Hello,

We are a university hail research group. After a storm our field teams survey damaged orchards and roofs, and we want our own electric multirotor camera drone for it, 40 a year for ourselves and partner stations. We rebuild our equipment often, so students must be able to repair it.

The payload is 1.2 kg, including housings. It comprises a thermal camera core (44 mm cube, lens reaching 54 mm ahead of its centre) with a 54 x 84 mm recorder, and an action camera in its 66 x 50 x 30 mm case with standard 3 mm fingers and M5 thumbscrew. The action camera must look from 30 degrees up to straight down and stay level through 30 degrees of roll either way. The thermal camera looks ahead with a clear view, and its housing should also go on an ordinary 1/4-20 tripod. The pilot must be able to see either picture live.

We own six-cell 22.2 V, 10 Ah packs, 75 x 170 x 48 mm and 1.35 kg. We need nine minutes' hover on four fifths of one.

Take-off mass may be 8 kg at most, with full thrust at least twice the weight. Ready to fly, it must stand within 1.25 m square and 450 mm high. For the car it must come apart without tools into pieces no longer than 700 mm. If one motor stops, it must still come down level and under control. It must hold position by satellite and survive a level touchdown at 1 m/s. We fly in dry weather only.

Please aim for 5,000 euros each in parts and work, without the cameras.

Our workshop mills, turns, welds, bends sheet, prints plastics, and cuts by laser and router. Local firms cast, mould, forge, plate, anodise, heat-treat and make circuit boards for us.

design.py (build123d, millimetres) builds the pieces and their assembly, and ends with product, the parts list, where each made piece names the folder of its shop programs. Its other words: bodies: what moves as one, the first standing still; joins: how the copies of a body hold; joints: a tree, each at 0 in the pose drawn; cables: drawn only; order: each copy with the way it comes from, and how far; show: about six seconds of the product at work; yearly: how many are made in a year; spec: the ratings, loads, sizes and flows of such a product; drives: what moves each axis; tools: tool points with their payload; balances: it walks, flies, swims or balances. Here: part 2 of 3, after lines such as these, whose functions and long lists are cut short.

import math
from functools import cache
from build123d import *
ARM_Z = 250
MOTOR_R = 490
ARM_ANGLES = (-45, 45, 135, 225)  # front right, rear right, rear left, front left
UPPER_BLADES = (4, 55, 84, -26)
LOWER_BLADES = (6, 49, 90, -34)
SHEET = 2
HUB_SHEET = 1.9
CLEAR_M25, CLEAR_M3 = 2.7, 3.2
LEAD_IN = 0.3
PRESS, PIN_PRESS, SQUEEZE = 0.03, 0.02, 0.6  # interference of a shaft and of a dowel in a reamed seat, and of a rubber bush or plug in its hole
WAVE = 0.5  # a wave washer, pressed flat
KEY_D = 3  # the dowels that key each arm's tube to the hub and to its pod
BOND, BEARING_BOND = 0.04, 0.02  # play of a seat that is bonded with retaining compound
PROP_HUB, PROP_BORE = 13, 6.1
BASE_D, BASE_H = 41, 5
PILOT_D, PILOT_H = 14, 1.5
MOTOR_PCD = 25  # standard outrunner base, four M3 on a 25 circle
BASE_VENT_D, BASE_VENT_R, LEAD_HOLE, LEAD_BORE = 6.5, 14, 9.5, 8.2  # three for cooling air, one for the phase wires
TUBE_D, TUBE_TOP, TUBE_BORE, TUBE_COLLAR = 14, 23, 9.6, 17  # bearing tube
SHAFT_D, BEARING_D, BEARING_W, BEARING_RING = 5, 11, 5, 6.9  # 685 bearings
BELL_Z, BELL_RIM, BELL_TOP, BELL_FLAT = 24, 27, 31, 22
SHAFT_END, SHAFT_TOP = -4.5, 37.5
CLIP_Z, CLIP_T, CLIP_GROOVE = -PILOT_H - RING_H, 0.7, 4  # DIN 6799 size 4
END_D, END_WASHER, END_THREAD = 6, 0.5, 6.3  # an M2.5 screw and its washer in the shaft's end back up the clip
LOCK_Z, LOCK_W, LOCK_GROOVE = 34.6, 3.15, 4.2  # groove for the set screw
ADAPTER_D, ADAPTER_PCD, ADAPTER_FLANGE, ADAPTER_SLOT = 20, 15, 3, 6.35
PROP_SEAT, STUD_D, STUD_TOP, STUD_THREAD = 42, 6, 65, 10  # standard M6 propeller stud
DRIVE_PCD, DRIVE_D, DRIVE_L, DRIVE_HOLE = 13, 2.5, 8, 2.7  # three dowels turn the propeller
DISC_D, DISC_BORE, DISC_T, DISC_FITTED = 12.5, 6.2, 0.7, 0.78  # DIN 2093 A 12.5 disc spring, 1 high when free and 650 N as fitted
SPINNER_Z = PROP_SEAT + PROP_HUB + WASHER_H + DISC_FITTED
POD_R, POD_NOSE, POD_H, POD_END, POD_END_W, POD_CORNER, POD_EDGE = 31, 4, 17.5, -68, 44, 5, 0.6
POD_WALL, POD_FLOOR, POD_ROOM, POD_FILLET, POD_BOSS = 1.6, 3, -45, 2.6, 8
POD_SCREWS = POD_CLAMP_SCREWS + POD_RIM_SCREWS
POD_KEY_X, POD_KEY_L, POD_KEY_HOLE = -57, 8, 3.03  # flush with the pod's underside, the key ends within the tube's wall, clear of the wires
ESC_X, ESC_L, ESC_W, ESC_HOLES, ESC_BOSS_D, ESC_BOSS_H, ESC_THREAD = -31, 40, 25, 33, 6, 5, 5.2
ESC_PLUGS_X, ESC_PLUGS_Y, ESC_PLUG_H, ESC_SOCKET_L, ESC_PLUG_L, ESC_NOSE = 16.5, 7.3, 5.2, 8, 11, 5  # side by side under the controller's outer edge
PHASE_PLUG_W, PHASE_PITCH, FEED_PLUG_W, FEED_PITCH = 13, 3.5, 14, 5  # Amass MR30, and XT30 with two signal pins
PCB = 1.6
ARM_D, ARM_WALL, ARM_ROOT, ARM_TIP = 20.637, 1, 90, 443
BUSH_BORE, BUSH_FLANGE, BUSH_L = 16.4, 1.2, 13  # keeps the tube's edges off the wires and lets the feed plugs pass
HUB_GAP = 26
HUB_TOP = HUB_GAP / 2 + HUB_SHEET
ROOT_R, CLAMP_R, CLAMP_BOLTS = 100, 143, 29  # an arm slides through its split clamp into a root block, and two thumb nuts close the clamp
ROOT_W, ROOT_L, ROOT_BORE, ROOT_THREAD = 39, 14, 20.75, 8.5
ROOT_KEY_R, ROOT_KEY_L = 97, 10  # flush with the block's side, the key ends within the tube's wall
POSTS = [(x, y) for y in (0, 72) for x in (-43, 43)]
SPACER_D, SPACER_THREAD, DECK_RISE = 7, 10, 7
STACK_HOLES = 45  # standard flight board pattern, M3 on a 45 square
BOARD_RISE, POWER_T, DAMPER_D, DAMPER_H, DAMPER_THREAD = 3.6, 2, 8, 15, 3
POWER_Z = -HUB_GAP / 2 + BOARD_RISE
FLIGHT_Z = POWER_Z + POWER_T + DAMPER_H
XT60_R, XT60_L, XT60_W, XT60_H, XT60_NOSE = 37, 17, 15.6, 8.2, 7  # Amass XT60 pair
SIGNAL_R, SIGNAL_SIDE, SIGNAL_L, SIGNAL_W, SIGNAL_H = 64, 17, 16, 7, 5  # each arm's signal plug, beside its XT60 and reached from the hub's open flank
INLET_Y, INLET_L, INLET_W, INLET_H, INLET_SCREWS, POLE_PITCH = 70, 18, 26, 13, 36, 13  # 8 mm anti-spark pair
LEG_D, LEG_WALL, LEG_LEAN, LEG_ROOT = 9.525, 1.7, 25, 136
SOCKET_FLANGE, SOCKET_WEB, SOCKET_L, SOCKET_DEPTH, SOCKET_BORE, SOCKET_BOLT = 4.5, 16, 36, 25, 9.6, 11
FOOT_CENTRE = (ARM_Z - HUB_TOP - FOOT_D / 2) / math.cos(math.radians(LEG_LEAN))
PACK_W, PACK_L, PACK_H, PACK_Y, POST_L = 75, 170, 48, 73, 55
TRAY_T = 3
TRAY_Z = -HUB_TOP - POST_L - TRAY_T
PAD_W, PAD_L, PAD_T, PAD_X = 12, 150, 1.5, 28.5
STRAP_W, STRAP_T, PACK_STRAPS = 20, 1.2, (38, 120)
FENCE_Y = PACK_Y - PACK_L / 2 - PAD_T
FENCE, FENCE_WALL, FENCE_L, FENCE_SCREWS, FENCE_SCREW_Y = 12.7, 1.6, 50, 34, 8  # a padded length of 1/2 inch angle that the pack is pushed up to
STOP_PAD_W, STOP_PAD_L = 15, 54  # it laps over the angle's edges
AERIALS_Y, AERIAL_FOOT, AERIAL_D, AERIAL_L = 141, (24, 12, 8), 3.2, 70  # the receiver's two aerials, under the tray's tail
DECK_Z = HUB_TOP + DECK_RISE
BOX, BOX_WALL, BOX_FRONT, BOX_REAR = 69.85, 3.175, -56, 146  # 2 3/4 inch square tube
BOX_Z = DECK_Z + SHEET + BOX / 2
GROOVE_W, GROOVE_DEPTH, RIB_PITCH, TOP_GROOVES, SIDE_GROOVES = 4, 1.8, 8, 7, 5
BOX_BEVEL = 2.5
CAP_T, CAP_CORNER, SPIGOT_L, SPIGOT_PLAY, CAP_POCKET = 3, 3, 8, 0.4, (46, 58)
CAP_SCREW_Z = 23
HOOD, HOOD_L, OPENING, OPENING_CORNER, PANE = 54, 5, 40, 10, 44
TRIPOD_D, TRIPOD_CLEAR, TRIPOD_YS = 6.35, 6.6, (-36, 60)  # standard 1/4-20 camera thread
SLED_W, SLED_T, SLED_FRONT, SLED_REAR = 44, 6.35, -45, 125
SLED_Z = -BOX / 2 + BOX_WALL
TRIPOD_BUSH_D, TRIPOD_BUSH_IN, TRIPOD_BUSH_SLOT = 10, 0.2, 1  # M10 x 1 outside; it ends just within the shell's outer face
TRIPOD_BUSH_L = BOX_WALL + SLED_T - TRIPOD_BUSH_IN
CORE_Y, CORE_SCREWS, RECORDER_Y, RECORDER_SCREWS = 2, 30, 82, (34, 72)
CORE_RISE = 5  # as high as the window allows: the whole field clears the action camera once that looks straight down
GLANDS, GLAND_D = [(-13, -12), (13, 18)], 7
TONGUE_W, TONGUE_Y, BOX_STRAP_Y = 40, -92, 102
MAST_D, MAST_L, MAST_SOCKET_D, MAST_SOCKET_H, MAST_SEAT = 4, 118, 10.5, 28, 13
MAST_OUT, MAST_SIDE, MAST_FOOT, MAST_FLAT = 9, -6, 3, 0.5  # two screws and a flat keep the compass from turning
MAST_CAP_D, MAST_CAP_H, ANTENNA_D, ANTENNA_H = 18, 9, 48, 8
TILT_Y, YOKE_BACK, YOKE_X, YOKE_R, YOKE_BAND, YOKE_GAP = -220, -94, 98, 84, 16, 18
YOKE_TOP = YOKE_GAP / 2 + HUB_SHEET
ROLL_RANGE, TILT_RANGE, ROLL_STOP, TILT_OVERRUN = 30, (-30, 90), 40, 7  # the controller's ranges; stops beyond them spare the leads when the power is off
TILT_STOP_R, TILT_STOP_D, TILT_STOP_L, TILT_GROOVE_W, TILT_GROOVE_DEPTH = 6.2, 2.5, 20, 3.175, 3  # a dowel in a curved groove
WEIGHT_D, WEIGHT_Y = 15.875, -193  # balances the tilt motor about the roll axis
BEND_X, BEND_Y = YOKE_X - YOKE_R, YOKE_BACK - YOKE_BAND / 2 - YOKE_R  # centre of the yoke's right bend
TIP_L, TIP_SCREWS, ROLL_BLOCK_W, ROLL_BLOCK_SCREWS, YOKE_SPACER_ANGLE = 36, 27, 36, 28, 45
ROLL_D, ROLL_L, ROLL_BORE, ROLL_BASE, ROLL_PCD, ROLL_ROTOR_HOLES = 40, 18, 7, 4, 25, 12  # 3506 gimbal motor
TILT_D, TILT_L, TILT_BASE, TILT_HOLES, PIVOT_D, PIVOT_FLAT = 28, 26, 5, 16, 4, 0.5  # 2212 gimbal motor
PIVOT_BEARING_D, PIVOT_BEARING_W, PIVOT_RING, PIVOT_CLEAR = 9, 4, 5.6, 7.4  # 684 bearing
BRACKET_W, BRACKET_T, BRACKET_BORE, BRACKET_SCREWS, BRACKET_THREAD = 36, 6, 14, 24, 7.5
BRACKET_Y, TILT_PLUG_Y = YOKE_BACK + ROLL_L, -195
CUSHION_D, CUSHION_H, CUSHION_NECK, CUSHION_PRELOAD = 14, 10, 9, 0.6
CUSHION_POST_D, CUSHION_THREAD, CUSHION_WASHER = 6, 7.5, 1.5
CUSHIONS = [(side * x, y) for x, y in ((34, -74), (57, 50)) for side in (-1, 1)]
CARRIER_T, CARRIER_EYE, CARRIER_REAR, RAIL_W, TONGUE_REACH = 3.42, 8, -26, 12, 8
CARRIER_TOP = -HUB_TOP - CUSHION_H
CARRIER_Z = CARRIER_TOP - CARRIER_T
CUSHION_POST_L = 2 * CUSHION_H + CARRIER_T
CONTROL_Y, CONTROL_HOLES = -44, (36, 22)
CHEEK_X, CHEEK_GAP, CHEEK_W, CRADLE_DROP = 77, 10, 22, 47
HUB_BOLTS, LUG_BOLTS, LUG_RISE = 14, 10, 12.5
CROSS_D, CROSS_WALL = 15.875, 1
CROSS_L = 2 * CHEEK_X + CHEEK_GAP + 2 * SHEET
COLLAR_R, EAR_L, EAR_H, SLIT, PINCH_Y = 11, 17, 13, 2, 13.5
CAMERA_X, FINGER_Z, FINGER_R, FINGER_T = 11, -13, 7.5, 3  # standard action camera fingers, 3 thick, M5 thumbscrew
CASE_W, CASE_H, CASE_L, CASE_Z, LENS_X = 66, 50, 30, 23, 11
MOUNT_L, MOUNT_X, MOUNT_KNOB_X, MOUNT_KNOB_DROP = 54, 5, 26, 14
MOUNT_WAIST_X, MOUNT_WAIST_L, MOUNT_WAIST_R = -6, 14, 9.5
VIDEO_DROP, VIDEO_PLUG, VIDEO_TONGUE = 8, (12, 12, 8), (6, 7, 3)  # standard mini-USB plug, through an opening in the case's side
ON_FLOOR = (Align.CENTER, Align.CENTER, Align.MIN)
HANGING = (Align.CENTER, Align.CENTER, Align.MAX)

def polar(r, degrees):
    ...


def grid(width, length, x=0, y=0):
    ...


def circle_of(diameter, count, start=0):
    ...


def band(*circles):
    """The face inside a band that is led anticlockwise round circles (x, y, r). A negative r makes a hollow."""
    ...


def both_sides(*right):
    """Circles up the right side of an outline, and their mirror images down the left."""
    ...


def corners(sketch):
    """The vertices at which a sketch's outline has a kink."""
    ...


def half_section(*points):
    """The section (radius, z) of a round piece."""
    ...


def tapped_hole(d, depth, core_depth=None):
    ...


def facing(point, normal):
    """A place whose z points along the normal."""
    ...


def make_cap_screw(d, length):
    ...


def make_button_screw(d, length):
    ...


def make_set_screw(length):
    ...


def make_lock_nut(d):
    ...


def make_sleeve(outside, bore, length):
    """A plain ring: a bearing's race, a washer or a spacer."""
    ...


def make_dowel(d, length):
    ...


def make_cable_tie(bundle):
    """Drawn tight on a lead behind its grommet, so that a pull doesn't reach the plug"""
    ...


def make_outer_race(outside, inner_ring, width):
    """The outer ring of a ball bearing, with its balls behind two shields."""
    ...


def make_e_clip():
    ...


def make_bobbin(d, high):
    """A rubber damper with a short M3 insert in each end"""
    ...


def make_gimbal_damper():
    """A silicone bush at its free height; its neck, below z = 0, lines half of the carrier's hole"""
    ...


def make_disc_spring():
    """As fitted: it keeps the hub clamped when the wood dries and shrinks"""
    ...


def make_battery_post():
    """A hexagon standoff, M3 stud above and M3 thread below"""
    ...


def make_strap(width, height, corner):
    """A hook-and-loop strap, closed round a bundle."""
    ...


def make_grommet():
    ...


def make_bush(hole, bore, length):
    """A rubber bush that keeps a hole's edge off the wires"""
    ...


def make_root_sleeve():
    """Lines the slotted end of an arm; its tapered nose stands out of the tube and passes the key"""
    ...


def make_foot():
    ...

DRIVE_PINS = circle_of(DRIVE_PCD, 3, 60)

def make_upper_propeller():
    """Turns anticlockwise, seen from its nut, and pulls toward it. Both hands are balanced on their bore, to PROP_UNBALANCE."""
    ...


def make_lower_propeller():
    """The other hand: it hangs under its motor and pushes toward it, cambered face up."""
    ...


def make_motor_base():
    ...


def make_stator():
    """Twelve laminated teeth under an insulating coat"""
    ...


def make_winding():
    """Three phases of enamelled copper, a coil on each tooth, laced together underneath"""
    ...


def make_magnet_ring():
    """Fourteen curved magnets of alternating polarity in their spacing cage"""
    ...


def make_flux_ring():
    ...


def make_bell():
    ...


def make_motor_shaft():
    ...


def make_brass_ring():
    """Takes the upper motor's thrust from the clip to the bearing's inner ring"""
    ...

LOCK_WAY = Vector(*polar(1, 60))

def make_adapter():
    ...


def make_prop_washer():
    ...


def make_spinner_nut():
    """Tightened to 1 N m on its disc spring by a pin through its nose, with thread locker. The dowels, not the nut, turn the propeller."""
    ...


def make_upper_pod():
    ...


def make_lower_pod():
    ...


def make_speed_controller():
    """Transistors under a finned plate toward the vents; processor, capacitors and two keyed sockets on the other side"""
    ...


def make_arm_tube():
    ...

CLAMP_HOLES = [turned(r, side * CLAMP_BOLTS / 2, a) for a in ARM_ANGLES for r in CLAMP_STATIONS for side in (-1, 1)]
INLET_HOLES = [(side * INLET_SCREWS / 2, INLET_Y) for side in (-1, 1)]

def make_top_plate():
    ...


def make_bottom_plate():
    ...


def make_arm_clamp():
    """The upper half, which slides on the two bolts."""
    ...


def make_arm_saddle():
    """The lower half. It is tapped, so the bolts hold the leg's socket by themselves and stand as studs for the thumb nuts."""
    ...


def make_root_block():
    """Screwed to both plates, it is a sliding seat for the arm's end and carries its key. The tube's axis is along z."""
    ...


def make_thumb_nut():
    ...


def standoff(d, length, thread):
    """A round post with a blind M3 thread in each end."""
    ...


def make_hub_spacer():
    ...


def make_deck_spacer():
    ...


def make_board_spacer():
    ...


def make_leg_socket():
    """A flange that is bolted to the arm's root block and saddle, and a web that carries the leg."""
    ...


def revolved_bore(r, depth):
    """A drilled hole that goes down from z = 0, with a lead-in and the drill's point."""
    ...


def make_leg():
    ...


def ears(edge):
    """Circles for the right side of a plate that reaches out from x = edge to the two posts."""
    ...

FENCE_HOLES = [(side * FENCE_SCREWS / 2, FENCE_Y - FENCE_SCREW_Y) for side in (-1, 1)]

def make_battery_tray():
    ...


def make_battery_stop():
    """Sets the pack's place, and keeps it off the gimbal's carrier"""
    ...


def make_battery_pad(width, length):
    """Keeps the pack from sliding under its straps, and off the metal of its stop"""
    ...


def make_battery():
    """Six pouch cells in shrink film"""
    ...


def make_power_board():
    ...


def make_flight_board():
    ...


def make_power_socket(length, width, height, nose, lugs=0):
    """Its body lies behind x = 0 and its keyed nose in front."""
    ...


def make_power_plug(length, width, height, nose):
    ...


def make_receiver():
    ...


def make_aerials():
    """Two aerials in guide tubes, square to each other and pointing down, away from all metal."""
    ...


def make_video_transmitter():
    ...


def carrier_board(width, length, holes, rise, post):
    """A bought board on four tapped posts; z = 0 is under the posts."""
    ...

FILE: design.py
def make_gimbal_board():
    with BuildPart() as board:
        add(carrier_board(42, 28, CONTROL_HOLES, 2.5, 2.5))
        with Locations((0, 0, 2.5 + PCB)):
            with Locations((-7, 3), (7, 3)):
                Box(7, 7, 1.2, align=ON_FLOOR)
            with Locations((0, -11)):
                Box(20, 5, 4.2, align=ON_FLOOR)
            with Locations((0, 11)):
                Box(14, 5, 4.2, align=ON_FLOOR)
    return board.part


def make_camera_sensor():
    with BuildPart() as board:
        Box(14, 18, PCB, align=ON_FLOOR)
        with Locations((-2.5, 0, PCB)):
            Box(4, 4, 1, align=ON_FLOOR)
        with Locations((5, 0, PCB)):
            Box(4, 8, 3, align=ON_FLOOR)
    return board.part


@cache
def make_signal_plug():
    with BuildPart() as plug:
        Box(SIGNAL_L, SIGNAL_W, SIGNAL_H, align=ON_FLOOR)
        with Locations((0, 0, SIGNAL_H)):
            Box(SIGNAL_L / 2, SIGNAL_W / 2, 1.5, align=ON_FLOOR)
    return plug.part


def make_tilt_plug():
    with BuildPart() as plug:
        Box(14, 16, 7, align=ON_FLOOR)
        with Locations((0, 0, 7)):
            Box(5, 10, 1.5, align=ON_FLOOR)
    return plug.part


# ---------------------------------------------------------------- mast
MAST_FEET = [(-MAST_OUT, side * CLAMP_BOLTS / 2 - MAST_SIDE) for side in (-1, 1)]


def make_mast_socket():
    """A post on a foot, which lies under the root block's two upper screws; x runs out along the arm."""
    r = MAST_SOCKET_D / 2
    with BuildPart() as socket:
        with BuildSketch():
            add(band((*MAST_FEET[0], 4), (0, 0, r + 1), (*MAST_FEET[1], 4)))
            with Locations(*MAST_FEET):
                Circle(CLEAR_M3 / 2, mode=Mode.SUBTRACT)
        extrude(amount=MAST_FOOT, dir=(0, 0, 1))
        Cylinder(r, MAST_SOCKET_H, align=ON_FLOOR)
        with Locations((0, 0, MAST_SOCKET_H)):
            add(revolved_bore(MAST_D / 2 + 0.05, MAST_SEAT), mode=Mode.SUBTRACT)
        with Locations(facing((0, 0, MAST_SOCKET_H - MAST_SEAT / 2), (1, 0, 0))):
            Cylinder(1.5, r, align=ON_FLOOR, mode=Mode.SUBTRACT)
    return socket.part


def make_mast():
    with BuildPart() as mast:
        Cylinder(MAST_D / 2, MAST_L, align=ON_FLOOR)
        with Locations((MAST_D / 2, 0, MAST_SEAT / 2)):
            Box(2 * MAST_FLAT, MAST_D, MAST_SEAT / 2, mode=Mode.SUBTRACT)
    return mast.part


def make_mast_cap():
    r, bore = MAST_CAP_D / 2, MAST_D / 2 + 0.05
    with BuildPart() as cap:
        revolve(half_section((bore, -MAST_CAP_H), (3.5, -MAST_CAP_H), (3.5, -3.5), (r, -1.5), (r, 0), (bore, 0)))
    return cap.part


def make_antenna():
    with BuildPart() as antenna:
        with BuildSketch(Plane.XZ):
            with BuildLine():
                r = ANTENNA_D / 2
                Polyline((0, ANTENNA_H), (0, 0), (r - 3, 0), (r, 2.5), (r, 4.5))
                TangentArc((0, ANTENNA_H), (r, 4.5), tangent=(1, 0))
            make_face()
        revolve()
    return antenna.part


# ---------------------------------------------------------------- top box
def make_deck():
    edge = BOX / 2
    with BuildPart() as deck:
        with BuildSketch():
            add(band(*both_sides((TONGUE_W / 2 - 4, TONGUE_Y + 4, 4), (TONGUE_W / 2 + 5, BOX_FRONT - 13, -5), (edge - 4, BOX_FRONT - 4, 4), *ears(edge), (edge - 6, BOX_REAR - 6, 6))))
            with Locations(*POSTS):
                Circle(CLEAR_M3 / 2, mode=Mode.SUBTRACT)
            with Locations(*((0, y) for y in TRIPOD_YS)):
                Circle(TRIPOD_CLEAR / 2, mode=Mode.SUBTRACT)
            with Locations((0, TONGUE_Y + 11)), GridLocations(11, 0, 3, 1):
                SlotOverall(12, 5, rotation=90, mode=Mode.SUBTRACT)
            with Locations((0, 12), (0, 106)):
                RectangleRounded(44, 56, 8, mode=Mode.SUBTRACT)
        extrude(amount=SHEET, dir=(0, 0, 1))
    return deck.part


CAP_SCREW_YS = (BOX_FRONT + SPIGOT_L / 2, BOX_REAR - SPIGOT_L / 2)


def make_box_shell():
    length, middle = BOX_REAR - BOX_FRONT, (BOX_FRONT + BOX_REAR) / 2
    with BuildPart() as shell:
        with BuildSketch(Plane.XZ.offset(-BOX_REAR)):
            outside = Rectangle(BOX, BOX)
            chamfer(outside.vertices().group_by(Axis.Y)[-1], BOX_BEVEL)
            Rectangle(BOX - 2 * BOX_WALL, BOX - 2 * BOX_WALL, mode=Mode.SUBTRACT)
            with Locations((0, BOX / 2)), GridLocations(RIB_PITCH, 0, TOP_GROOVES, 1):
                Rectangle(GROOVE_W, 2 * GROOVE_DEPTH, mode=Mode.SUBTRACT)
            with GridLocations(BOX, RIB_PITCH, 2, SIDE_GROOVES):
                Rectangle(2 * GROOVE_DEPTH, GROOVE_W, mode=Mode.SUBTRACT)
        extrude(amount=length)
        with Locations(Plane.YZ), Locations((middle, 0)), GridLocations(length - SPIGOT_L, 2 * CAP_SCREW_Z, 2, 2):
            Hole(CLEAR_M3 / 2)
        with Locations(*((0, y) for y in TRIPOD_YS)):
            Cylinder(TRIPOD_BUSH_D / 2 + 0.2, BOX, align=HANGING, mode=Mode.SUBTRACT)
    return shell.part


@cache
def end_cap():
    """A plate above z = 0, with a spigot below that goes into the shell."""
    spigot = BOX - 2 * BOX_WALL - SPIGOT_PLAY
    with BuildPart() as cap:
        with BuildSketch():
            RectangleRounded(BOX, BOX, CAP_CORNER + 1)
        extrude(amount=CAP_T)
        with BuildSketch():
            RectangleRounded(spigot, spigot, CAP_CORNER)
            RectangleRounded(*CAP_POCKET, 4, mode=Mode.SUBTRACT)
        extrude(amount=-SPIGOT_L)
        with Locations(Plane.YZ), Locations((0, -SPIGOT_L / 2)), GridLocations(2 * CAP_SCREW_Z, 0, 2, 1):
            Hole(1.5)
    return cap.part


def make_box_bezel():
    with BuildPart() as bezel:
        add(end_cap())
        with BuildSketch(Plane.XY.offset(CAP_T)):
            RectangleRounded(HOOD, HOOD, 4)
        extrude(amount=HOOD_L)
        with BuildSketch():
            RectangleRounded(OPENING, OPENING, OPENING_CORNER)
        extrude(amount=CAP_T + HOOD_L, mode=Mode.SUBTRACT)
    return bezel.part


def make_box_back():
    with BuildPart() as back:
        add(end_cap())
        with Locations(*GLANDS):
            Hole(GLAND_D / 2)
    return back.part


def make_box_window():
    with BuildPart() as pane:
        with BuildSketch():
            RectangleRounded(PANE, PANE, 6)
        extrude(amount=-2)
    return pane.part


SLED_SCREWS = [(side * CORE_SCREWS / 2, CORE_Y) for side in (-1, 1)] + grid(*RECORDER_SCREWS, y=RECORDER_Y)


def make_sled():
    """Carries the camera core and the recorder, takes their heat to the shell, and holds the tripod bushes"""
    with BuildPart() as sled:
        with BuildSketch():
            with Locations((0, (SLED_FRONT + SLED_REAR) / 2)):
                RectangleRounded(SLED_W, SLED_REAR - SLED_FRONT, 3)
            with Locations((0, 32), (0, 94)):
                RectangleRounded(20, 38, 5, mode=Mode.SUBTRACT)
        extrude(amount=SLED_T)
        with Locations(*((0, y) for y in TRIPOD_YS)):
            Hole(TRIPOD_BUSH_D / 2)
        with Locations(*(Pos(x, y) * Rot(180, 0, 0) for x, y in SLED_SCREWS)):
            CounterBoreHole(CLEAR_M3 / 2, 3.1, 3.35)
    return sled.part


@cache
def make_tripod_bush():
    """Screwed into the sled through the shell's floor, by a slot in its lower face"""
    with BuildPart() as bush:
        Cylinder(TRIPOD_BUSH_D / 2, TRIPOD_BUSH_L, align=ON_FLOOR)
        Hole(TRIPOD_D / 2)
        Box(2 * TRIPOD_BUSH_D, 1.6, 2 * TRIPOD_BUSH_SLOT, mode=Mode.SUBTRACT)
    return bush.part


def make_thermal_core():
    """Its origin is on its axis, its lens toward -y"""
    foot = CORE_RISE - SLED_Z - SLED_T
    with BuildPart() as core:
        Box(44, 44, 44)
        chamfer(core.edges().filter_by(Axis.Y), 3)
        Box(38, 36, foot, align=HANGING)
        with Locations(Plane.XZ):
            Cylinder(15, 36, align=ON_FLOOR)
            with Locations((0, 0, 36)):
                Cylinder(18, 18, align=ON_FLOOR)
            with Locations((0, 0, 54)):
                Cylinder(15, 2, align=HANGING, mode=Mode.SUBTRACT)
        with Locations((0, 0, -foot)), GridLocations(CORE_SCREWS, 0, 2, 1):
            Cylinder(1.5, 7, align=ON_FLOOR, mode=Mode.SUBTRACT)
    return core.part


def make_recorder():
    with BuildPart() as board:
        add(carrier_board(54, 84, RECORDER_SCREWS, 6, 3))
        with Locations((0, 0, 6 + PCB)):
            Box(26, 26, 3, align=ON_FLOOR)
            with GridLocations(4, 0, 7, 1):
                Box(1.4, 26, 12, align=ON_FLOOR)
            with Locations((0, -37), (0, 37)):
                Box(24, 8, 7, align=ON_FLOOR)
            with Locations((-19, 20), (19, -20)):
                Box(10, 13, 1.2, align=ON_FLOOR)
    return board.part


# ---------------------------------------------------------------- gimbal
BRACKET_FEET = [(side * BRACKET_SCREWS / 2, BRACKET_Y + BRACKET_T / 2) for side in (-1, 1)]
YOKE_SPACERS = [(side * (BEND_X + x), BEND_Y + y) for x, y in [polar(YOKE_R, YOKE_SPACER_ANGLE)] for side in (1, -1)]
YOKE_HOLES = [(side * ROLL_BLOCK_SCREWS / 2, YOKE_BACK - YOKE_BAND / 2 - 1) for side in (-1, 1)] + YOKE_SPACERS + grid(2 * YOKE_X, TIP_SCREWS, y=TILT_Y) + [(YOKE_X, WEIGHT_Y)]
CHEEK_BOLTS = [(0, HUB_BOLTS / 2), (0, -HUB_BOLTS / 2), (-LUG_BOLTS / 2, LUG_RISE - CRADLE_DROP), (LUG_BOLTS / 2, LUG_RISE - CRADLE_DROP)]


def make_carrier():
    """Carries the whole gimbal. Its rails run aft beside the battery, and its tongue is the yoke's stop each way"""
    (front_x, front_y), (rear_x, rear_y) = CUSHIONS[1], CUSHIONS[3]
    cos, sin = polar(1, ROLL_STOP)
    tongue, rail = (-CARRIER_TOP * cos - YOKE_TOP) / sin, rear_x - CUSHION_D / 2
    with BuildPart() as carrier:
        with BuildSketch():
            add(band(*both_sides((tongue - 2, YOKE_BACK - TONGUE_REACH + 2, 2), (tongue + 5, front_y - CARRIER_EYE - 5, -5), (front_x, front_y, CARRIER_EYE),
                                 (rail + RAIL_W - 20, CARRIER_REAR, 20), (rear_x, rear_y, CARRIER_EYE), (rail - 10, CARRIER_REAR + 10, -10))))
            with Locations(*CUSHIONS):
                Circle(CUSHION_NECK / 2, mode=Mode.SUBTRACT)
            with Locations(*BRACKET_FEET):
                Circle(CLEAR_M3 / 2, mode=Mode.SUBTRACT)
            with Locations((0, CONTROL_Y)):
                with GridLocations(*CONTROL_HOLES, 2, 2):
                    Circle(CLEAR_M25 / 2, mode=Mode.SUBTRACT)
                RectangleRounded(26, 26, 6, mode=Mode.SUBTRACT)
                with GridLocations(2 * front_x, 0, 2, 1):
                    Circle(10, mode=Mode.SUBTRACT)
        extrude(amount=CARRIER_T, dir=(0, 0, 1))
    return carrier.part


@cache
def make_damper_post():
    return standoff(CUSHION_POST_D, CUSHION_POST_L, CUSHION_THREAD)


@cache
def make_damper_washer():
    return make_sleeve(CUSHION_D, CLEAR_M3, CUSHION_WASHER)


def make_roll_bracket():
    """Its z runs forward along the roll axis"""
    foot = CARRIER_TOP
    with BuildPart() as bracket:
        with BuildSketch():
            Circle(BRACKET_W / 2)
            Rectangle(BRACKET_W, -foot, align=(Align.CENTER, Align.MAX))
            Circle(BRACKET_BORE / 2, mode=Mode.SUBTRACT)
            with Locations(*circle_of(ROLL_PCD, 4, 45)):
                Circle(CLEAR_M25 / 2, mode=Mode.SUBTRACT)
        extrude(amount=-BRACKET_T)
        with Locations(*(facing((x, foot, -BRACKET_T / 2), (0, -1, 0)) for x, _ in BRACKET_FEET)):
            add(tapped_hole(3, BRACKET_THREAD), mode=Mode.SUBTRACT)
    return bracket.part


def make_roll_stator():
    with BuildPart() as stator:
        revolve(half_section((ROLL_BORE / 2 + 1, 0), (ROLL_D / 2, 0), (ROLL_D / 2, ROLL_BASE), (ROLL_D / 2 - 2.5, ROLL_BASE), (ROLL_D / 2 - 2.5, ROLL_L - 5), (ROLL_BORE / 2 + 1, ROLL_L - 5)))
        with Locations(*circle_of(ROLL_PCD, 4, 45)):
            Cylinder(1.25, 5, align=ON_FLOOR, mode=Mode.SUBTRACT)
    return stator.part


def make_roll_rotor():
    """A bell on a hollow shaft, through which the tilt motor's and the sensor's leads pass."""
    r, bore, roof = ROLL_D / 2, ROLL_BORE / 2, ROLL_L - 4.8
    with BuildPart() as rotor:
        revolve(half_section((bore, 0.5), (bore + 0.97, 0.5), (bore + 0.97, roof), (r - 2.2, roof), (r - 2.2, ROLL_BASE + 0.4), (r, ROLL_BASE + 0.4), (r, ROLL_L - 1), (r - 1, ROLL_L), (bore, ROLL_L)))
        with Locations((0, 0, ROLL_L)), GridLocations(ROLL_ROTOR_HOLES, ROLL_ROTOR_HOLES, 2, 2):
            Hole(1.25, 4.6)
    return rotor.part


def make_roll_block():
    """Joins the yoke's two plates to the roll motor. Its z runs forward."""
    with BuildPart() as block:
        with BuildSketch():
            RectangleRounded(ROLL_BLOCK_W, YOKE_GAP, 1)
            Circle(ROLL_BORE / 2 + 0.5, mode=Mode.SUBTRACT)
            with GridLocations(ROLL_ROTOR_HOLES, ROLL_ROTOR_HOLES, 2, 2):
                Circle(CLEAR_M25 / 2, mode=Mode.SUBTRACT)
        extrude(amount=YOKE_BAND)
        with Locations(*(facing((x, 0, YOKE_BACK - y), (0, 1, 0)) for x, y in YOKE_HOLES[:2])):
            Hole(1.5)
    return block.part


@cache
def make_yoke_plate():
    with BuildPart() as plate:
        with BuildSketch() as outline:
            with Locations((0, BEND_Y - YOKE_R)):
                RectangleRounded(2 * YOKE_X + YOKE_BAND, 4 * YOKE_R + YOKE_BAND, YOKE_R + YOKE_BAND / 2)
                RectangleRounded(2 * YOKE_X - YOKE_BAND, 4 * YOKE_R - YOKE_BAND, YOKE_R - YOKE_BAND / 2, mode=Mode.SUBTRACT)
            with Locations((0, TILT_Y - TIP_L / 2)):
                Rectangle(3 * YOKE_X, 4 * YOKE_R, align=(Align.CENTER, Align.MAX), mode=Mode.SUBTRACT)
            fillet(corners(outline.sketch_local), 2)
            with Locations(*YOKE_HOLES):
                Circle(CLEAR_M3 / 2, mode=Mode.SUBTRACT)
        extrude(amount=HUB_SHEET)
    return plate.part


def make_counterweight():
    """A brass spacer at the yoke's right tip"""
    return make_sleeve(WEIGHT_D, 3, YOKE_GAP)


@cache
def make_yoke_spacer():
    return make_sleeve(SPACER_D, 3, YOKE_GAP)


@cache
def tip_block():
    """Lies between the tips of the yoke's plates; z runs outward along the tilt axis from its inner face."""
    with BuildPart() as block:
        with BuildSketch():
            RectangleRounded(TIP_L - 1, YOKE_GAP, 1)
            Circle(PIVOT_CLEAR / 2, mode=Mode.SUBTRACT)
        extrude(amount=YOKE_BAND)
        with Locations(*(facing((side * TIP_SCREWS / 2, 0, YOKE_BAND / 2), (0, 1, 0)) for side in (-1, 1))):
            Hole(1.5)
    return block.part


def make_motor_block():
    with BuildPart() as block:
        add(tip_block())
        with Locations(Rot(180, 0, 0)), GridLocations(TILT_HOLES, 0, 2, 1):
            CounterBoreHole(CLEAR_M25 / 2, 2.5, 4)
    return block.part


TILT_GROOVE = (TILT_RANGE[0] - TILT_OVERRUN, TILT_RANGE[1] + TILT_OVERRUN)


def make_bearing_block():
    """The ends of the groove in its inner face are the cradle's stops."""
    with BuildPart() as block:
        add(tip_block())
        with Locations((0, 0, YOKE_BAND)):
            CounterSinkHole((PIVOT_BEARING_D + BEARING_BOND) / 2, PIVOT_BEARING_D / 2 + LEAD_IN, PIVOT_BEARING_W, 90)
        with BuildSketch():
            SlotArc(Edge.make_circle(TILT_STOP_R, start_angle=TILT_GROOVE[0], end_angle=TILT_GROOVE[1]), TILT_GROOVE_W)
        extrude(amount=TILT_GROOVE_DEPTH, dir=(0, 0, 1), mode=Mode.SUBTRACT)
    return block.part


PIVOT_REACH = YOKE_X + YOKE_BAND / 2 - (CHEEK_X - CHEEK_GAP / 2 - SHEET)
PIVOT_PIN_D, PIVOT_PIN_L, PIVOT_HEAD = PIVOT_D, PIVOT_REACH - 4, 2
PIVOT_SLEEVE = YOKE_X + YOKE_BAND / 2 - PIVOT_BEARING_W - (CHEEK_X + CHEEK_GAP / 2 + SHEET)


def make_tilt_stator():
    r = TILT_D / 2
    with BuildPart() as stator:
        revolve(half_section((PIVOT_D / 2 + 0.03, 0), (r, 0), (r, TILT_BASE), (r - 2.3, TILT_BASE), (r - 2.3, TILT_L - 10.2), (PIVOT_D / 2 + 0.03, TILT_L - 10.2)))
        with GridLocations(TILT_HOLES, 0, 2, 1):
            Cylinder(1.25, 5, align=ON_FLOOR, mode=Mode.SUBTRACT)
    return stator.part


def make_tilt_rotor():
    """The bell stands outboard; its shaft runs back through the yoke's tip and has a flat for the set screw."""
    r, shaft, roof = TILT_D / 2, PIVOT_D / 2, TILT_L - 10
    with BuildPart() as rotor:
        revolve(half_section((0, -PIVOT_REACH), (shaft, -PIVOT_REACH), (shaft, roof), (r - 2, roof), (r - 2, TILT_BASE + 0.4), (r, TILT_BASE + 0.4),
                             (r, roof + 1), (6, roof + 4), (6, TILT_L + 2), (5, TILT_L + 3), (0, TILT_L + 3)))
        with Locations((shaft - PIVOT_FLAT, 0, -PIVOT_REACH)):
            Box(2, PIVOT_D, CHEEK_GAP + SHEET, align=(Align.MIN, Align.CENTER, Align.MIN), mode=Mode.SUBTRACT)
    return rotor.part


def make_pivot_pin():
    r, head, tip = PIVOT_PIN_D / 2, PIVOT_RING / 2, -PIVOT_PIN_L
    with BuildPart() as pin:
        revolve(half_section((0, tip), (r - LEAD_IN, tip), (r, tip + LEAD_IN), (r, 0), (head, 0), (head, PIVOT_HEAD), (0, PIVOT_HEAD)))
    return pin.part


def make_pivot_sleeve():
    """Sets the cradle's place against the bearing's inner ring"""
    return make_sleeve(PIVOT_RING, PIVOT_D + 0.1, PIVOT_SLEEVE)


@cache
def make_cheek():
    corner = CHEEK_W / 2 - 4
    with BuildPart() as cheek:
        with BuildSketch():
            add(band((0, -CRADLE_DROP, COLLAR_R + 1.5), (corner, corner, 4), (-corner, corner, 4)))
            Circle(PIVOT_D / 2 + 0.1, mode=Mode.SUBTRACT)
            with Locations((0, -CRADLE_DROP)):
                Circle(CROSS_D / 2 + 0.15, mode=Mode.SUBTRACT)
            with Locations((0, -20)):
                Circle(6, mode=Mode.SUBTRACT)
            with Locations(*CHEEK_BOLTS, (TILT_STOP_R, 0)):
                Circle(CLEAR_M25 / 2, mode=Mode.SUBTRACT)
        extrude(amount=SHEET / 2, both=True)
    return cheek.part


@cache
def make_pivot_hub():
    with BuildPart() as hub:
        with BuildSketch():
            RectangleRounded(CHEEK_W - 4, CHEEK_W, 3)
            Circle(PIVOT_D / 2 + 0.01, mode=Mode.SUBTRACT)
            with Locations(*CHEEK_BOLTS[:2]):
                Circle(CLEAR_M25 / 2, mode=Mode.SUBTRACT)
        extrude(amount=CHEEK_GAP / 2, both=True)
        chamfer(hub.edges().filter_by(GeomType.CIRCLE).filter_by(lambda e: abs(e.radius - PIVOT_D / 2) < 0.1), LEAD_IN)
        with Locations((TILT_STOP_R, 0, CHEEK_GAP / 2)):
            CounterSinkHole((TILT_STOP_D - PIN_PRESS) / 2, TILT_STOP_D / 2 + LEAD_IN, CHEEK_GAP, 90)
        with Locations(facing((0, 0, 0), (-1, 0, 0))):
            Cylinder(1.5, CHEEK_W, align=ON_FLOOR, mode=Mode.SUBTRACT)
    return hub.part


@cache
def make_tube_collar():
    """A slit clamp on the cross tube; its lug is bolted between two cheeks."""
    with BuildPart() as collar:
        with BuildSketch() as outline:
            add(band((0, 0, COLLAR_R), (LUG_BOLTS / 2, LUG_RISE, 3.5), (-LUG_BOLTS / 2, LUG_RISE, 3.5)))
            Rectangle(EAR_L, EAR_H, align=(Align.MIN, Align.CENTER))
            fillet(corners(outline.sketch_local), 2.5)
            Circle(CROSS_D / 2, mode=Mode.SUBTRACT)
            Rectangle(EAR_L, SLIT, align=(Align.MIN, Align.CENTER), mode=Mode.SUBTRACT)
            with Locations((0, LUG_RISE)), GridLocations(LUG_BOLTS, 0, 2, 1):
                Circle(CLEAR_M25 / 2, mode=Mode.SUBTRACT)
        extrude(amount=CHEEK_GAP / 2, both=True)
        with Locations(facing((PINCH_Y, 0, 0), (0, 1, 0))):
            Cylinder(1.25, EAR_H, align=ON_FLOOR, mode=Mode.SUBTRACT)
            Cylinder(CLEAR_M25 / 2, EAR_H, align=HANGING, mode=Mode.SUBTRACT)
    return collar.part


def make_cross_tube():
    with BuildPart() as tube:
        Cylinder(CROSS_D / 2, CROSS_L)
        Hole(CROSS_D / 2 - CROSS_WALL)
    return tube.part


def finger_outline(root):
    """A mounting finger: round about the thumbscrew at z = 0, and running to z = root."""
    with BuildSketch(Plane.YZ) as finger:
        Circle(FINGER_R)
        with Locations((0, root / 2)):
            Rectangle(2 * FINGER_R, abs(root))
    return finger.sketch


def make_bar_mount():
    """A handlebar mount: a slit ring on the cross tube with a screw head in its waist, a pedestal and three fingers. Its origin is on the thumbscrew."""
    tube = -CRADLE_DROP - FINGER_Z
    with BuildPart() as mount:
        with BuildSketch(Plane.YZ.offset(MOUNT_X)):
            with Locations((0, tube)):
                Circle(COLLAR_R)
        extrude(amount=MOUNT_L / 2, both=True)
        with BuildSketch(Plane.YZ.offset(MOUNT_WAIST_X)), Locations((0, tube)):
            Circle(COLLAR_R + 1)
            Circle(MOUNT_WAIST_R, mode=Mode.SUBTRACT)
        extrude(amount=MOUNT_WAIST_L / 2, both=True, mode=Mode.SUBTRACT)
        with Locations(facing((MOUNT_WAIST_X, 0.5 - MOUNT_WAIST_R, tube), (0, -1, 0))):
            add(make_button_screw(2.5, 2))
        for z, width in ((tube + 5, 32), (-FINGER_R - 2, 22)):
            with BuildSketch(Plane.XY.offset(z)):
                Rectangle(width, 2 * FINGER_R + 2)
        loft()
        extrude(finger_outline(-FINGER_R - 3), 2.5 * FINGER_T + 0.2, both=True)
        with Locations((-FINGER_T - 0.05, 0, 0), (FINGER_T + 0.05, 0, 0)):
            Box(FINGER_T + 0.1, 3 * FINGER_R, 2 * FINGER_R + 1, mode=Mode.SUBTRACT)
        with Locations(Plane.YZ.offset(-2.5 * FINGER_T)):
            Cylinder(5.5, 5, align=HANGING)
        with Locations((MOUNT_KNOB_X, 0, tube - MOUNT_KNOB_DROP)):
            Box(12, 12, 11)
        with Locations((MOUNT_X, 0, tube)):
            Cylinder(CROSS_D / 2, MOUNT_L, rotation=(0, 90, 0), mode=Mode.SUBTRACT)
            Box(MOUNT_L, 1.5, 2 * MOUNT_KNOB_DROP, align=HANGING, mode=Mode.SUBTRACT)
        with Locations(Plane.YZ.offset(-1.5 * FINGER_T), facing((MOUNT_KNOB_X, 0, tube - MOUNT_KNOB_DROP), (0, -1, 0))):
            Cylinder(2.65, 20, align=ON_FLOOR, mode=Mode.SUBTRACT)
            Cylinder(2.5, 20, align=HANGING, mode=Mode.SUBTRACT)
    return mount.part


@cache
def make_thumbscrew(shank, stem):
    with BuildPart() as screw:
        Cylinder(2.5, shank, align=HANGING)
        Cylinder(4.5, stem, align=ON_FLOOR)
        with BuildSketch(Plane.XY.offset(stem)):
            Circle(8)
            with PolarLocations(9.5, 5):
                Circle(3, mode=Mode.SUBTRACT)
        extrude(amount=10)
    return screw.part


CAMERA = (59, 41, 21)  # a standard action camera; z points forward
VIDEO_PORT = Pos(-CAMERA[0] / 2, -VIDEO_DROP, 0)


def latch_bar():
    """The ridge that the case's latch hooks over."""
    with BuildPart() as bar:
        with Locations((4, CASE_H / 2, 0)):
            Box(30, 2, 8)
        with Locations((4, CASE_H / 2 + 1.8, 0)):
            Box(30, 1.6, 12)
    return bar.part


def make_camera_case():
    with BuildPart() as case:
        with BuildSketch(Plane.XY.offset(-CAMERA[2] / 2 - 4)):
            RectangleRounded(CASE_W, CASE_H, 7)
        extrude(amount=CASE_L)
        fillet(case.edges().filter_by(Plane.XY), 2)
        with BuildSketch(Plane.XY.offset(-CAMERA[2] / 2)):  # the door's seam
            Rectangle(2 * CASE_W, 2 * CASE_H)
            RectangleRounded(CASE_W - 1.6, CASE_H - 1.6, 6.2, mode=Mode.SUBTRACT)
        extrude(amount=-0.5, mode=Mode.SUBTRACT)
        add(latch_bar())
        with BuildSketch(Plane.YZ):
            with Locations((FINGER_Z - CASE_Z, 0)):
                Circle(FINGER_R)
                Rectangle(CASE_Z - FINGER_Z - CASE_H / 2 + 1, 2 * FINGER_R, align=(Align.MIN, Align.CENTER))
                Circle(2.65, mode=Mode.SUBTRACT)
        extrude(amount=1.5 * FINGER_T + 0.1, both=True)
        with Locations((0, -CASE_H / 2, 0)):
            Box(FINGER_T + 0.1, CASE_H, CASE_L, align=(Align.CENTER, Align.MAX, Align.CENTER), mode=Mode.SUBTRACT)
        with Locations((-20, -10, CASE_L / 2)):
            Cylinder(5, 4, align=ON_FLOOR)
        with Locations(facing((-24, CASE_H / 2 - 1, 2), (0, 1, 0))):
            Cylinder(5, 5, align=ON_FLOOR)
        with BuildSketch():
            RectangleRounded(*CAMERA[:2], 3)
        extrude(amount=CAMERA[2] / 2, both=True, mode=Mode.SUBTRACT)
        with Locations((LENS_X, 2, 0)):
            Cylinder(12, CASE_L, align=ON_FLOOR, mode=Mode.SUBTRACT)
        with Locations((LENS_X, 2, CAMERA[2] / 2)):
            Cylinder(14, 2.5, align=ON_FLOOR, mode=Mode.SUBTRACT)
        with Locations(VIDEO_PORT):
            Box(*(size + 1 for size in VIDEO_PLUG), align=(Align.MAX, Align.CENTER, Align.CENTER), mode=Mode.SUBTRACT)
    return case.part


def make_case_latch():
    with BuildPart() as latch:
        with Locations((4, CASE_H / 2, 0)):
            Box(38, 4.5, CASE_L - 3, align=(Align.CENTER, Align.MIN, Align.CENTER))
        fillet(latch.faces().sort_by(Axis.Y)[-1].edges(), 1.5)
        add(latch_bar(), mode=Mode.SUBTRACT)
        with Locations((4, CASE_H / 2 + 4.5, 0)):
            Box(16, 2, 10, mode=Mode.SUBTRACT)
    return latch.part


def make_lens_port():
    with BuildPart() as port:
        with BuildSketch(Plane.XY.offset(CASE_L - 4 - CAMERA[2] / 2)):
            with Locations((LENS_X, 2)):
                RectangleRounded(37, 35, 5)
        extrude(amount=6)
        with Locations((LENS_X, 2, CASE_L + 2 - CAMERA[2] / 2)):
            Hole(14, 1.5)
            with GridLocations(30, 28, 2, 2):
                Hole(1.3, 1)
        with BuildSketch(Plane.XY.offset(CASE_L - 4 - CAMERA[2] / 2)), Locations((LENS_X, 2)):
            Circle(12)
            Circle(11.2, mode=Mode.SUBTRACT)
        extrude(amount=-4)
        with BuildSketch(Plane.XY.offset(CAMERA[2] / 2 + 2.5)), Locations((LENS_X, 2)):
            Circle(14)
            Circle(11.2, mode=Mode.SUBTRACT)
        extrude(amount=-1.5)
    return port.part


def make_action_camera():
    with BuildPart() as camera:
        with BuildSketch():
            RectangleRounded(*CAMERA[:2], 3)
        extrude(amount=CAMERA[2] / 2, both=True)
        with Locations((LENS_X, 2, 0)):
            Cylinder(11, CAMERA[2] / 2 + 4.5, align=ON_FLOOR)
        with Locations((-19, 8, CAMERA[2] / 2)):
            Box(14, 16, 1, mode=Mode.SUBTRACT)
        with Locations(VIDEO_PORT):
            Box(*(size - PRESS for size in VIDEO_TONGUE), align=(Align.MIN, Align.CENTER, Align.CENTER), mode=Mode.SUBTRACT)
    return camera.part


def make_video_plug():
    with BuildPart() as plug:
        Box(*VIDEO_PLUG, align=(Align.MAX, Align.CENTER, Align.CENTER))
        fillet(plug.edges().filter_by(Axis.X), 2)
        Box(*VIDEO_TONGUE, align=(Align.MIN, Align.CENTER, Align.CENTER))
    return plug.part


# ---------------------------------------------------------------- places
FLIP = Rot(180, 0, 0)
HUB = Pos(0, 0, ARM_Z)
ARMS = [HUB * Rot(0, 0, a) for a in ARM_ANGLES]
PODS = [arm * Pos(MOTOR_R, 0, 0) for arm in ARMS]
HALVES = PODS + [pod * FLIP for pod in PODS]  # the four upper ones, then the four lower
MOTORS = [half * Pos(0, 0, POD_H) for half in HALVES]
PARKED = [b - a for a, b in zip(ARM_ANGLES, UPPER_BLADES)] + [a - b for a, b in zip(ARM_ANGLES, LOWER_BLADES)]
ROTORS = [motor * Rot(0, 0, angle) for motor, angle in zip(MOTORS, PARKED)]
BEARING_ZS = (-PILOT_H, TUBE_TOP - BEARING_W)
ESC_Z = POD_H - POD_FLOOR - ESC_BOSS_H

LEGS = [arm * Pos(LEG_ROOT, 0, -HUB_TOP) * Rot(0, -LEG_LEAN, 0) for arm in ARMS]
XT60S = [arm * Pos(XT60_R + XT60_L, 0, POWER_Z + POWER_T + XT60_H / 2) for arm in ARMS]
INLET = HUB * Pos(0, INLET_Y + INLET_L / 2, (INLET_H - HUB_GAP) / 2) * Rot(0, 0, 90)
OUTER_BOLTS = [p for k, p in enumerate(CLAMP_HOLES) if k % 4 >= 2]
INNER_BOLTS = [p for k, p in enumerate(CLAMP_HOLES) if k % 4 < 2]
MAST_BOLTS = INNER_BOLTS[2:4]
FLANKS = [-math.copysign(1, math.prod(polar(1, a))) for a in ARM_ANGLES]  # the side of each arm on which the hub is open to a hand
SIGNALS = [arm * Pos(SIGNAL_R, side * SIGNAL_SIDE, -HUB_GAP / 2) for arm, side in zip(ARMS, FLANKS)]
PHASE_PLUG, FEED_PLUG = (Pos(ESC_X + ESC_PLUGS_X, side * ESC_PLUGS_Y, ESC_Z - PCB - ESC_PLUG_H / 2) for side in (1, -1))
MAST = ARMS[1] * Pos(ROOT_R + MAST_OUT, MAST_SIDE, HUB_TOP)
MAST_TOP = MAST_SOCKET_H - MAST_SEAT + MAST_L
RECEIVER, SENDER = (58, -37), (53, 41)
TOP_BOX = HUB * Pos(0, 0, BOX_Z)
BEZEL = TOP_BOX * Pos(0, BOX_FRONT, 0) * Rot(90, 0, 0)
BACK = TOP_BOX * Pos(0, BOX_REAR, 0) * Rot(0, 0, 180) * Rot(90, 0, 0)
ROLL = HUB * Pos(0, BRACKET_Y, 0) * Rot(90, 0, 0)
TILT = HUB * Pos(0, TILT_Y, 0)
LEFT_TIP, RIGHT_TIP = (TILT * Rot(0, 0, 90 * side) * Pos(0, YOKE_BAND / 2 - YOKE_X, 0) * Rot(90, 0, 0) for side in (-1, 1))
OUTBOARD = Pos(0, 0, YOKE_BAND)
SIDES = [TILT * Plane.YZ.offset(side * CHEEK_X).location for side in (-1, 1)]  # x aft, y up, z to the right
FINGERS = TILT * Pos(CAMERA_X, 0, FINGER_Z)
CASE = TILT * Pos(CAMERA_X, 0, CASE_Z) * Rot(90, 0, 0)


def above(points, z):
    return [HUB * Pos(x, y, z) for x, y in points]


def below(points, z):
    return [HUB * Pos(x, y, z) * FLIP for x, y in points]


if __name__ == "__main__":
    assembly = Compound(children=[
        HUB * Pos(0, 0, -HUB_TOP) * make_bottom_plate(),  # Bottom plate-1
        HUB * Pos(0, 0, HUB_GAP / 2) * make_top_plate(),  # Top plate-1
        *[p * make_hub_spacer() for p in above(POSTS, -HUB_GAP / 2)],  # Hub spacer
        *[arm * Plane.YZ.offset(ROOT_R).location * make_root_block() for arm in ARMS],  # Root block
        *[arm * facing((ROOT_KEY_R, ROOT_W / 2, 0), (0, -1, 0)) * make_dowel(KEY_D, ROOT_KEY_L) for arm in ARMS],  # Root key
        *[p * make_button_screw(3, 14) for p in below(INNER_BOLTS, -HUB_TOP - SOCKET_FLANGE)],  # Root bolt
        *[p * make_button_screw(3, 8) for p in above([xy for xy in INNER_BOLTS if xy not in MAST_BOLTS], HUB_TOP)],  # Root screw
        *[arm * Plane.YZ.offset(CLAMP_R).location * Rot(0, 0, 180) * make_arm_saddle() for arm in ARMS],  # Arm saddle
        *[arm * Plane.YZ.offset(CLAMP_R).location * make_arm_clamp() for arm in ARMS],  # Arm clamp
        *[p * make_cap_screw(3, 40) for p in below(OUTER_BOLTS, -HUB_TOP - SOCKET_FLANGE)],  # Clamp bolt
        *[p * make_sleeve(7, CLEAR_M3, WAVE) for p in above(OUTER_BOLTS, HUB_TOP)],  # Wave washer
        *[p * make_thumb_nut() for p in above(OUTER_BOLTS, HUB_TOP + WAVE)],  # Thumb nut
        *[arm * make_arm_tube() for arm in ARMS],  # Arm tube
        *[arm * facing((ARM_ROOT, 0, 0), (-1, 0, 0)) * make_root_sleeve() for arm in ARMS],  # Root sleeve
        *[arm * facing((ARM_TIP, 0, 0), (1, 0, 0)) * make_bush(ARM_D - 2 * ARM_WALL, BUSH_BORE, BUSH_L) for arm in ARMS],  # Tube bush
        *[half * make_upper_pod() for half in HALVES[:4]],  # Upper pod
        *[half * make_lower_pod() for half in HALVES[4:]],  # Lower pod
        *[pod * Pos(x, y, POD_H) * make_button_screw(3, 25) for pod in PODS for x, y in POD_SCREWS],  # Pod screw
        *[pod * Pos(POD_KEY_X, 0, -POD_H) * make_dowel(KEY_D, POD_KEY_L) for pod in PODS],  # Pod key
        *[half * Pos(ESC_X, 0, ESC_Z) * make_speed_controller() for half in HALVES],  # Speed controller
        *[half * Pos(ESC_X, side * ESC_HOLES / 2, ESC_Z - PCB) * FLIP * make_cap_screw(2.5, 6) for half in HALVES for side in (-1, 1)],  # Controller screw
        *[half * PHASE_PLUG * make_power_plug(ESC_PLUG_L, PHASE_PLUG_W, ESC_PLUG_H, ESC_NOSE) for half in HALVES],  # Phase plug
        *[half * FEED_PLUG * make_power_plug(ESC_PLUG_L, FEED_PLUG_W, ESC_PLUG_H, ESC_NOSE) for half in HALVES],  # Feed plug
        *[motor * make_motor_base() for motor in MOTORS],  # Motor base
        *[motor * Pos(x, y, -POD_FLOOR) * FLIP * make_cap_screw(3, 8) for motor in MOTORS for x, y in circle_of(MOTOR_PCD, 4, 45)],  # Motor screw
        *[motor * Pos(BASE_VENT_R, 0, -POD_FLOOR) * FLIP * make_bush(LEAD_HOLE, LEAD_BORE, POD_FLOOR + BASE_H) for motor in MOTORS],  # Lead bush
        *[motor * make_stator() for motor in MOTORS],  # Stator
        *[motor * make_winding() for motor in MOTORS],  # Winding
        *[motor * Pos(0, 0, z) * make_outer_race(BEARING_D, BEARING_RING, BEARING_W) for motor in MOTORS for z in BEARING_ZS],  # Motor bearing outer
        *[motor * Pos(0, 0, z) * make_sleeve(BEARING_RING, SHAFT_D, BEARING_W) for motor in MOTORS for z in BEARING_ZS],  # Motor bearing inner
        *[rotor * make_motor_shaft() for rotor in ROTORS],  # Motor shaft
        *[rotor * Pos(0, 0, CLIP_Z) * make_brass_ring() for rotor in ROTORS],  # Brass ring
        *[rotor * Pos(0, 0, CLIP_Z - CLIP_T) * make_e_clip() for rotor in ROTORS],  # Shaft clip
        *[rotor * Pos(0, 0, SHAFT_END - END_WASHER) * make_sleeve(END_D, CLEAR_M25, END_WASHER) for rotor in ROTORS],  # End washer
        *[rotor * Pos(0, 0, SHAFT_END - END_WASHER) * FLIP * make_button_screw(2.5, 6) for rotor in ROTORS],  # End screw
        *[rotor * make_bell() for rotor in ROTORS],  # Bell
        *[rotor * make_flux_ring() for rotor in ROTORS],  # Flux ring
        *[rotor * make_magnet_ring() for rotor in ROTORS],  # Magnet ring
        *[rotor * make_adapter() for rotor in ROTORS],  # Adapter
        *[rotor * Pos(x, y, BELL_TOP + ADAPTER_FLANGE) * make_cap_screw(3, 8) for rotor in ROTORS for x, y in circle_of(ADAPTER_PCD, 3)],  # Adapter screw
        *[rotor * facing((0, 0, LOCK_Z), LOCK_WAY) * Pos(0, 0, LOCK_GROOVE / 2 + 6) * make_set_screw(6) for rotor in ROTORS],  # Shaft screw
        *[rotor * Pos(x, y, PROP_SEAT - DRIVE_L / 2) * make_dowel(DRIVE_D, DRIVE_L) for rotor in ROTORS for x, y in DRIVE_PINS],  # Drive pin
        *[rotor * Pos(0, 0, PROP_SEAT + PROP_HUB / 2) * make_upper_propeller() for rotor in ROTORS[:4]],  # Upper propeller
        *[rotor * Pos(0, 0, PROP_SEAT + PROP_HUB / 2) * make_lower_propeller() for rotor in ROTORS[4:]],  # Lower propeller
        *[rotor * Pos(0, 0, PROP_SEAT + PROP_HUB) * make_prop_washer() for rotor in ROTORS],  # Prop washer
        *[rotor * Pos(0, 0, SPINNER_Z - DISC_FITTED) * make_disc_spring() for rotor in ROTORS],  # Disc spring
        *[rotor * Pos(0, 0, SPINNER_Z) * make_spinner_nut() for rotor in ROTORS],  # Spinner nut
        *[arm * Pos(0, 0, -HUB_TOP) * make_leg_socket() for arm in ARMS],  # Leg socket
        *[leg * Pos(0, 0, SOCKET_DEPTH - SOCKET_L) * make_leg() for leg in LEGS],  # Leg
        *[leg * Pos(0, -SOCKET_WEB / 2, SOCKET_BOLT - SOCKET_L) * Rot(90, 0, 0) * make_button_screw(3, 22) for leg in LEGS],  # Leg bolt
        *[leg * Pos(0, SOCKET_WEB / 2, SOCKET_BOLT - SOCKET_L) * Rot(-90, 0, 0) * make_lock_nut(3) for leg in LEGS],  # Leg nut
        *[leg * Pos(0, 0, -FOOT_CENTRE) * make_foot() for leg in LEGS],  # Foot
        *[p * make_board_spacer() for p in above(grid(STACK_HOLES, STACK_HOLES), -HUB_GAP / 2)],  # Board spacer
        HUB * Pos(0, 0, POWER_Z) * make_power_board(),  # Power board-1
        *[p * make_power_socket(XT60_L, XT60_W, XT60_H, XT60_NOSE) for p in XT60S],  # Arm socket
        *[p * make_power_plug(XT60_L - 1, XT60_W, XT60_H, XT60_NOSE) for p in XT60S],  # Arm plug
        *[p * make_signal_plug() for p in SIGNALS],  # Signal plug
        *[p * make_button_screw(3, 10) for p in below(grid(STACK_HOLES, STACK_HOLES), -HUB_TOP)],  # Stack screw
        *[p * make_bobbin(DAMPER_D, DAMPER_H) for p in above(grid(STACK_HOLES, STACK_HOLES), POWER_Z + POWER_T)],  # Board damper
        HUB * Pos(0, 0, FLIGHT_Z) * make_flight_board(),  # Flight board-1
        *[p * make_button_screw(3, 4) for p in above(grid(STACK_HOLES, STACK_HOLES), FLIGHT_Z + PCB)],  # Board screw
        INLET * make_power_socket(INLET_L, INLET_W, INLET_H, 10, INLET_SCREWS),  # Battery socket-1
        INLET * make_power_plug(24, INLET_W, INLET_H, 10),  # Battery plug-1
        *[p * make_button_screw(3, 8) for p in below(INLET_HOLES, -HUB_TOP)],  # Socket screw
        *[p * make_battery_post() for p in above(POSTS, -HUB_TOP)],  # Battery post
        HUB * Pos(0, 0, TRAY_Z) * make_battery_tray(),  # Battery tray-1
        *[p * make_button_screw(3, 8) for p in below(POSTS, TRAY_Z)],  # Tray screw
        HUB * Pos(0, FENCE_Y, TRAY_Z + TRAY_T) * Rot(0, 0, 180) * make_battery_stop(),  # Battery stop-1
        *[p * make_button_screw(3, 10) for p in below(FENCE_HOLES, TRAY_Z)],  # Stop screw
        *[p * make_lock_nut(3) for p in above(FENCE_HOLES, TRAY_Z + TRAY_T + FENCE_WALL)],  # Stop nut
        HUB * Pos(0, AERIALS_Y, TRAY_Z) * make_aerials(),  # Aerials-1
        *[HUB * Pos(x, PACK_Y - 5, TRAY_Z + TRAY_T) * make_battery_pad(PAD_W, PAD_L) for x in (-PAD_X, PAD_X)],  # Battery pad
        HUB * Pos(0, FENCE_Y, TRAY_Z + TRAY_T + STOP_PAD_W / 2) * Rot(0, 90, 0) * Rot(-90, 0, 0) * make_battery_pad(STOP_PAD_W, STOP_PAD_L),  # Stop pad-1
        HUB * Pos(0, PACK_Y, TRAY_Z + TRAY_T + PAD_T) * make_battery(),  # Battery-1
        *[HUB * Pos(0, y, TRAY_Z + (PACK_H + PAD_T + TRAY_T) / 2) * make_strap(PACK_W, PACK_H + PAD_T + TRAY_T, 0.1) for y in PACK_STRAPS],  # Battery strap
        HUB * Pos(*RECEIVER, HUB_TOP) * make_receiver(),  # Receiver-1
        HUB * Pos(*SENDER, HUB_TOP) * make_video_transmitter(),  # Video transmitter-1
        MAST * make_mast_socket(),  # Mast socket-1
        *[p * make_button_screw(3, 12) for p in above(MAST_BOLTS, HUB_TOP + MAST_FOOT)],  # Mast bolt
        MAST * facing((MAST_D / 2 - MAST_FLAT + 4, 0, MAST_SOCKET_H - MAST_SEAT / 2), (1, 0, 0)) * make_set_screw(4),  # Mast screw-1
        MAST * Pos(0, 0, MAST_SOCKET_H - MAST_SEAT) * make_mast(),  # Mast-1
        MAST * Pos(0, 0, MAST_TOP) * make_mast_cap(),  # Mast cap-1
        MAST * Pos(0, 0, MAST_TOP) * make_antenna(),  # Antenna-1
        *[p * make_deck_spacer() for p in above(POSTS, HUB_TOP)],  # Deck spacer
        HUB * Pos(0, 0, DECK_Z) * make_deck(),  # Deck-1
        *[p * make_cap_screw(3, 20) for p in above(POSTS, DECK_Z + SHEET)],  # Deck screw
        TOP_BOX * make_box_shell(),  # Box shell-1
        BEZEL * make_box_bezel(),  # Box bezel-1
        BEZEL * make_box_window(),  # Box window-1
        BACK * make_box_back(),  # Box back-1
        *[BACK * Pos(x, y) * make_grommet() for x, y in GLANDS],  # Grommet
        BACK * Pos(*GLANDS[0], -1.5) * make_cable_tie(4.1),  # Cable tie-1
        BACK * Pos(*GLANDS[1], -1.5) * make_cable_tie(2.5),  # Video tie-1
        *[TOP_BOX * facing((side * BOX / 2, y, z), (side, 0, 0)) * make_button_screw(3, 10) for side in (-1, 1) for y in CAP_SCREW_YS for z in (-CAP_SCREW_Z, CAP_SCREW_Z)],  # Box screw
        TOP_BOX * Pos(0, 0, SLED_Z) * make_sled(),  # Sled-1
        *[TOP_BOX * Pos(0, y, TRIPOD_BUSH_IN - BOX / 2) * make_tripod_bush() for y in TRIPOD_YS],  # Tripod bush
        TOP_BOX * Pos(0, CORE_Y, CORE_RISE) * make_thermal_core(),  # Thermal core-1
        TOP_BOX * Pos(0, RECORDER_Y, SLED_Z + SLED_T) * make_recorder(),  # Recorder-1
        *[p * make_cap_screw(3, 8) for p in below(SLED_SCREWS, BOX_Z + SLED_Z + 3.35)],  # Sled screw
        *[p * make_button_screw(TRIPOD_D, 12.7) for p in below([(0, y) for y in TRIPOD_YS], DECK_Z)],  # Tripod screw
        TOP_BOX * Pos(0, BOX_STRAP_Y, -SHEET / 2) * make_strap(BOX, BOX + SHEET, 0.1),  # Box strap-1
        *[p * make_damper_post() for p in below(CUSHIONS, -HUB_TOP)],  # Damper post
        *[p * make_gimbal_damper() for p in above(CUSHIONS, CARRIER_TOP) + below(CUSHIONS, CARRIER_Z)],  # Gimbal damper
        *[p * make_damper_washer() for p in below(CUSHIONS, -HUB_TOP - CUSHION_POST_L)],  # Damper washer
        *[p * make_button_screw(3, 8) for p in above(CUSHIONS, -HUB_GAP / 2) + below(CUSHIONS, -HUB_TOP - CUSHION_POST_L - CUSHION_WASHER)],  # Damper screw
        HUB * Pos(0, 0, CARRIER_Z) * make_carrier(),  # Carrier-1
        HUB * Pos(0, CONTROL_Y, CARRIER_TOP) * make_gimbal_board(),  # Gimbal board-1
        *[p * make_button_screw(2.5, 6) for p in below(grid(*CONTROL_HOLES, y=CONTROL_Y), CARRIER_Z)],  # Gimbal board screw
        ROLL * make_roll_bracket(),  # Roll bracket-1
        *[p * make_cap_screw(3, 10) for p in below(BRACKET_FEET, CARRIER_Z)],  # Bracket screw
        ROLL * make_roll_stator(),  # Roll stator-1
        *[ROLL * Pos(x, y, -BRACKET_T) * FLIP * make_cap_screw(2.5, 10) for x, y in circle_of(ROLL_PCD, 4, 45)],  # Roll stator screw
        ROLL * make_roll_rotor(),  # Roll rotor-1
        ROLL * Pos(0, 0, ROLL_L) * make_roll_block(),  # Roll block-1
        *[ROLL * Pos(x, y, ROLL_L + YOKE_BAND) * make_cap_screw(2.5, 20) for x, y in grid(ROLL_ROTOR_HOLES, ROLL_ROTOR_HOLES)],  # Roll rotor screw
        ROLL * Pos(0, 0, ROLL_L + YOKE_BAND) * make_bush(ROLL_BORE + 1, ROLL_BORE - 0.2, YOKE_BAND),  # Roll bush-1
        *[HUB * Pos(0, 0, z) * make_yoke_plate() for z in (-YOKE_TOP, YOKE_GAP / 2)],  # Yoke plate
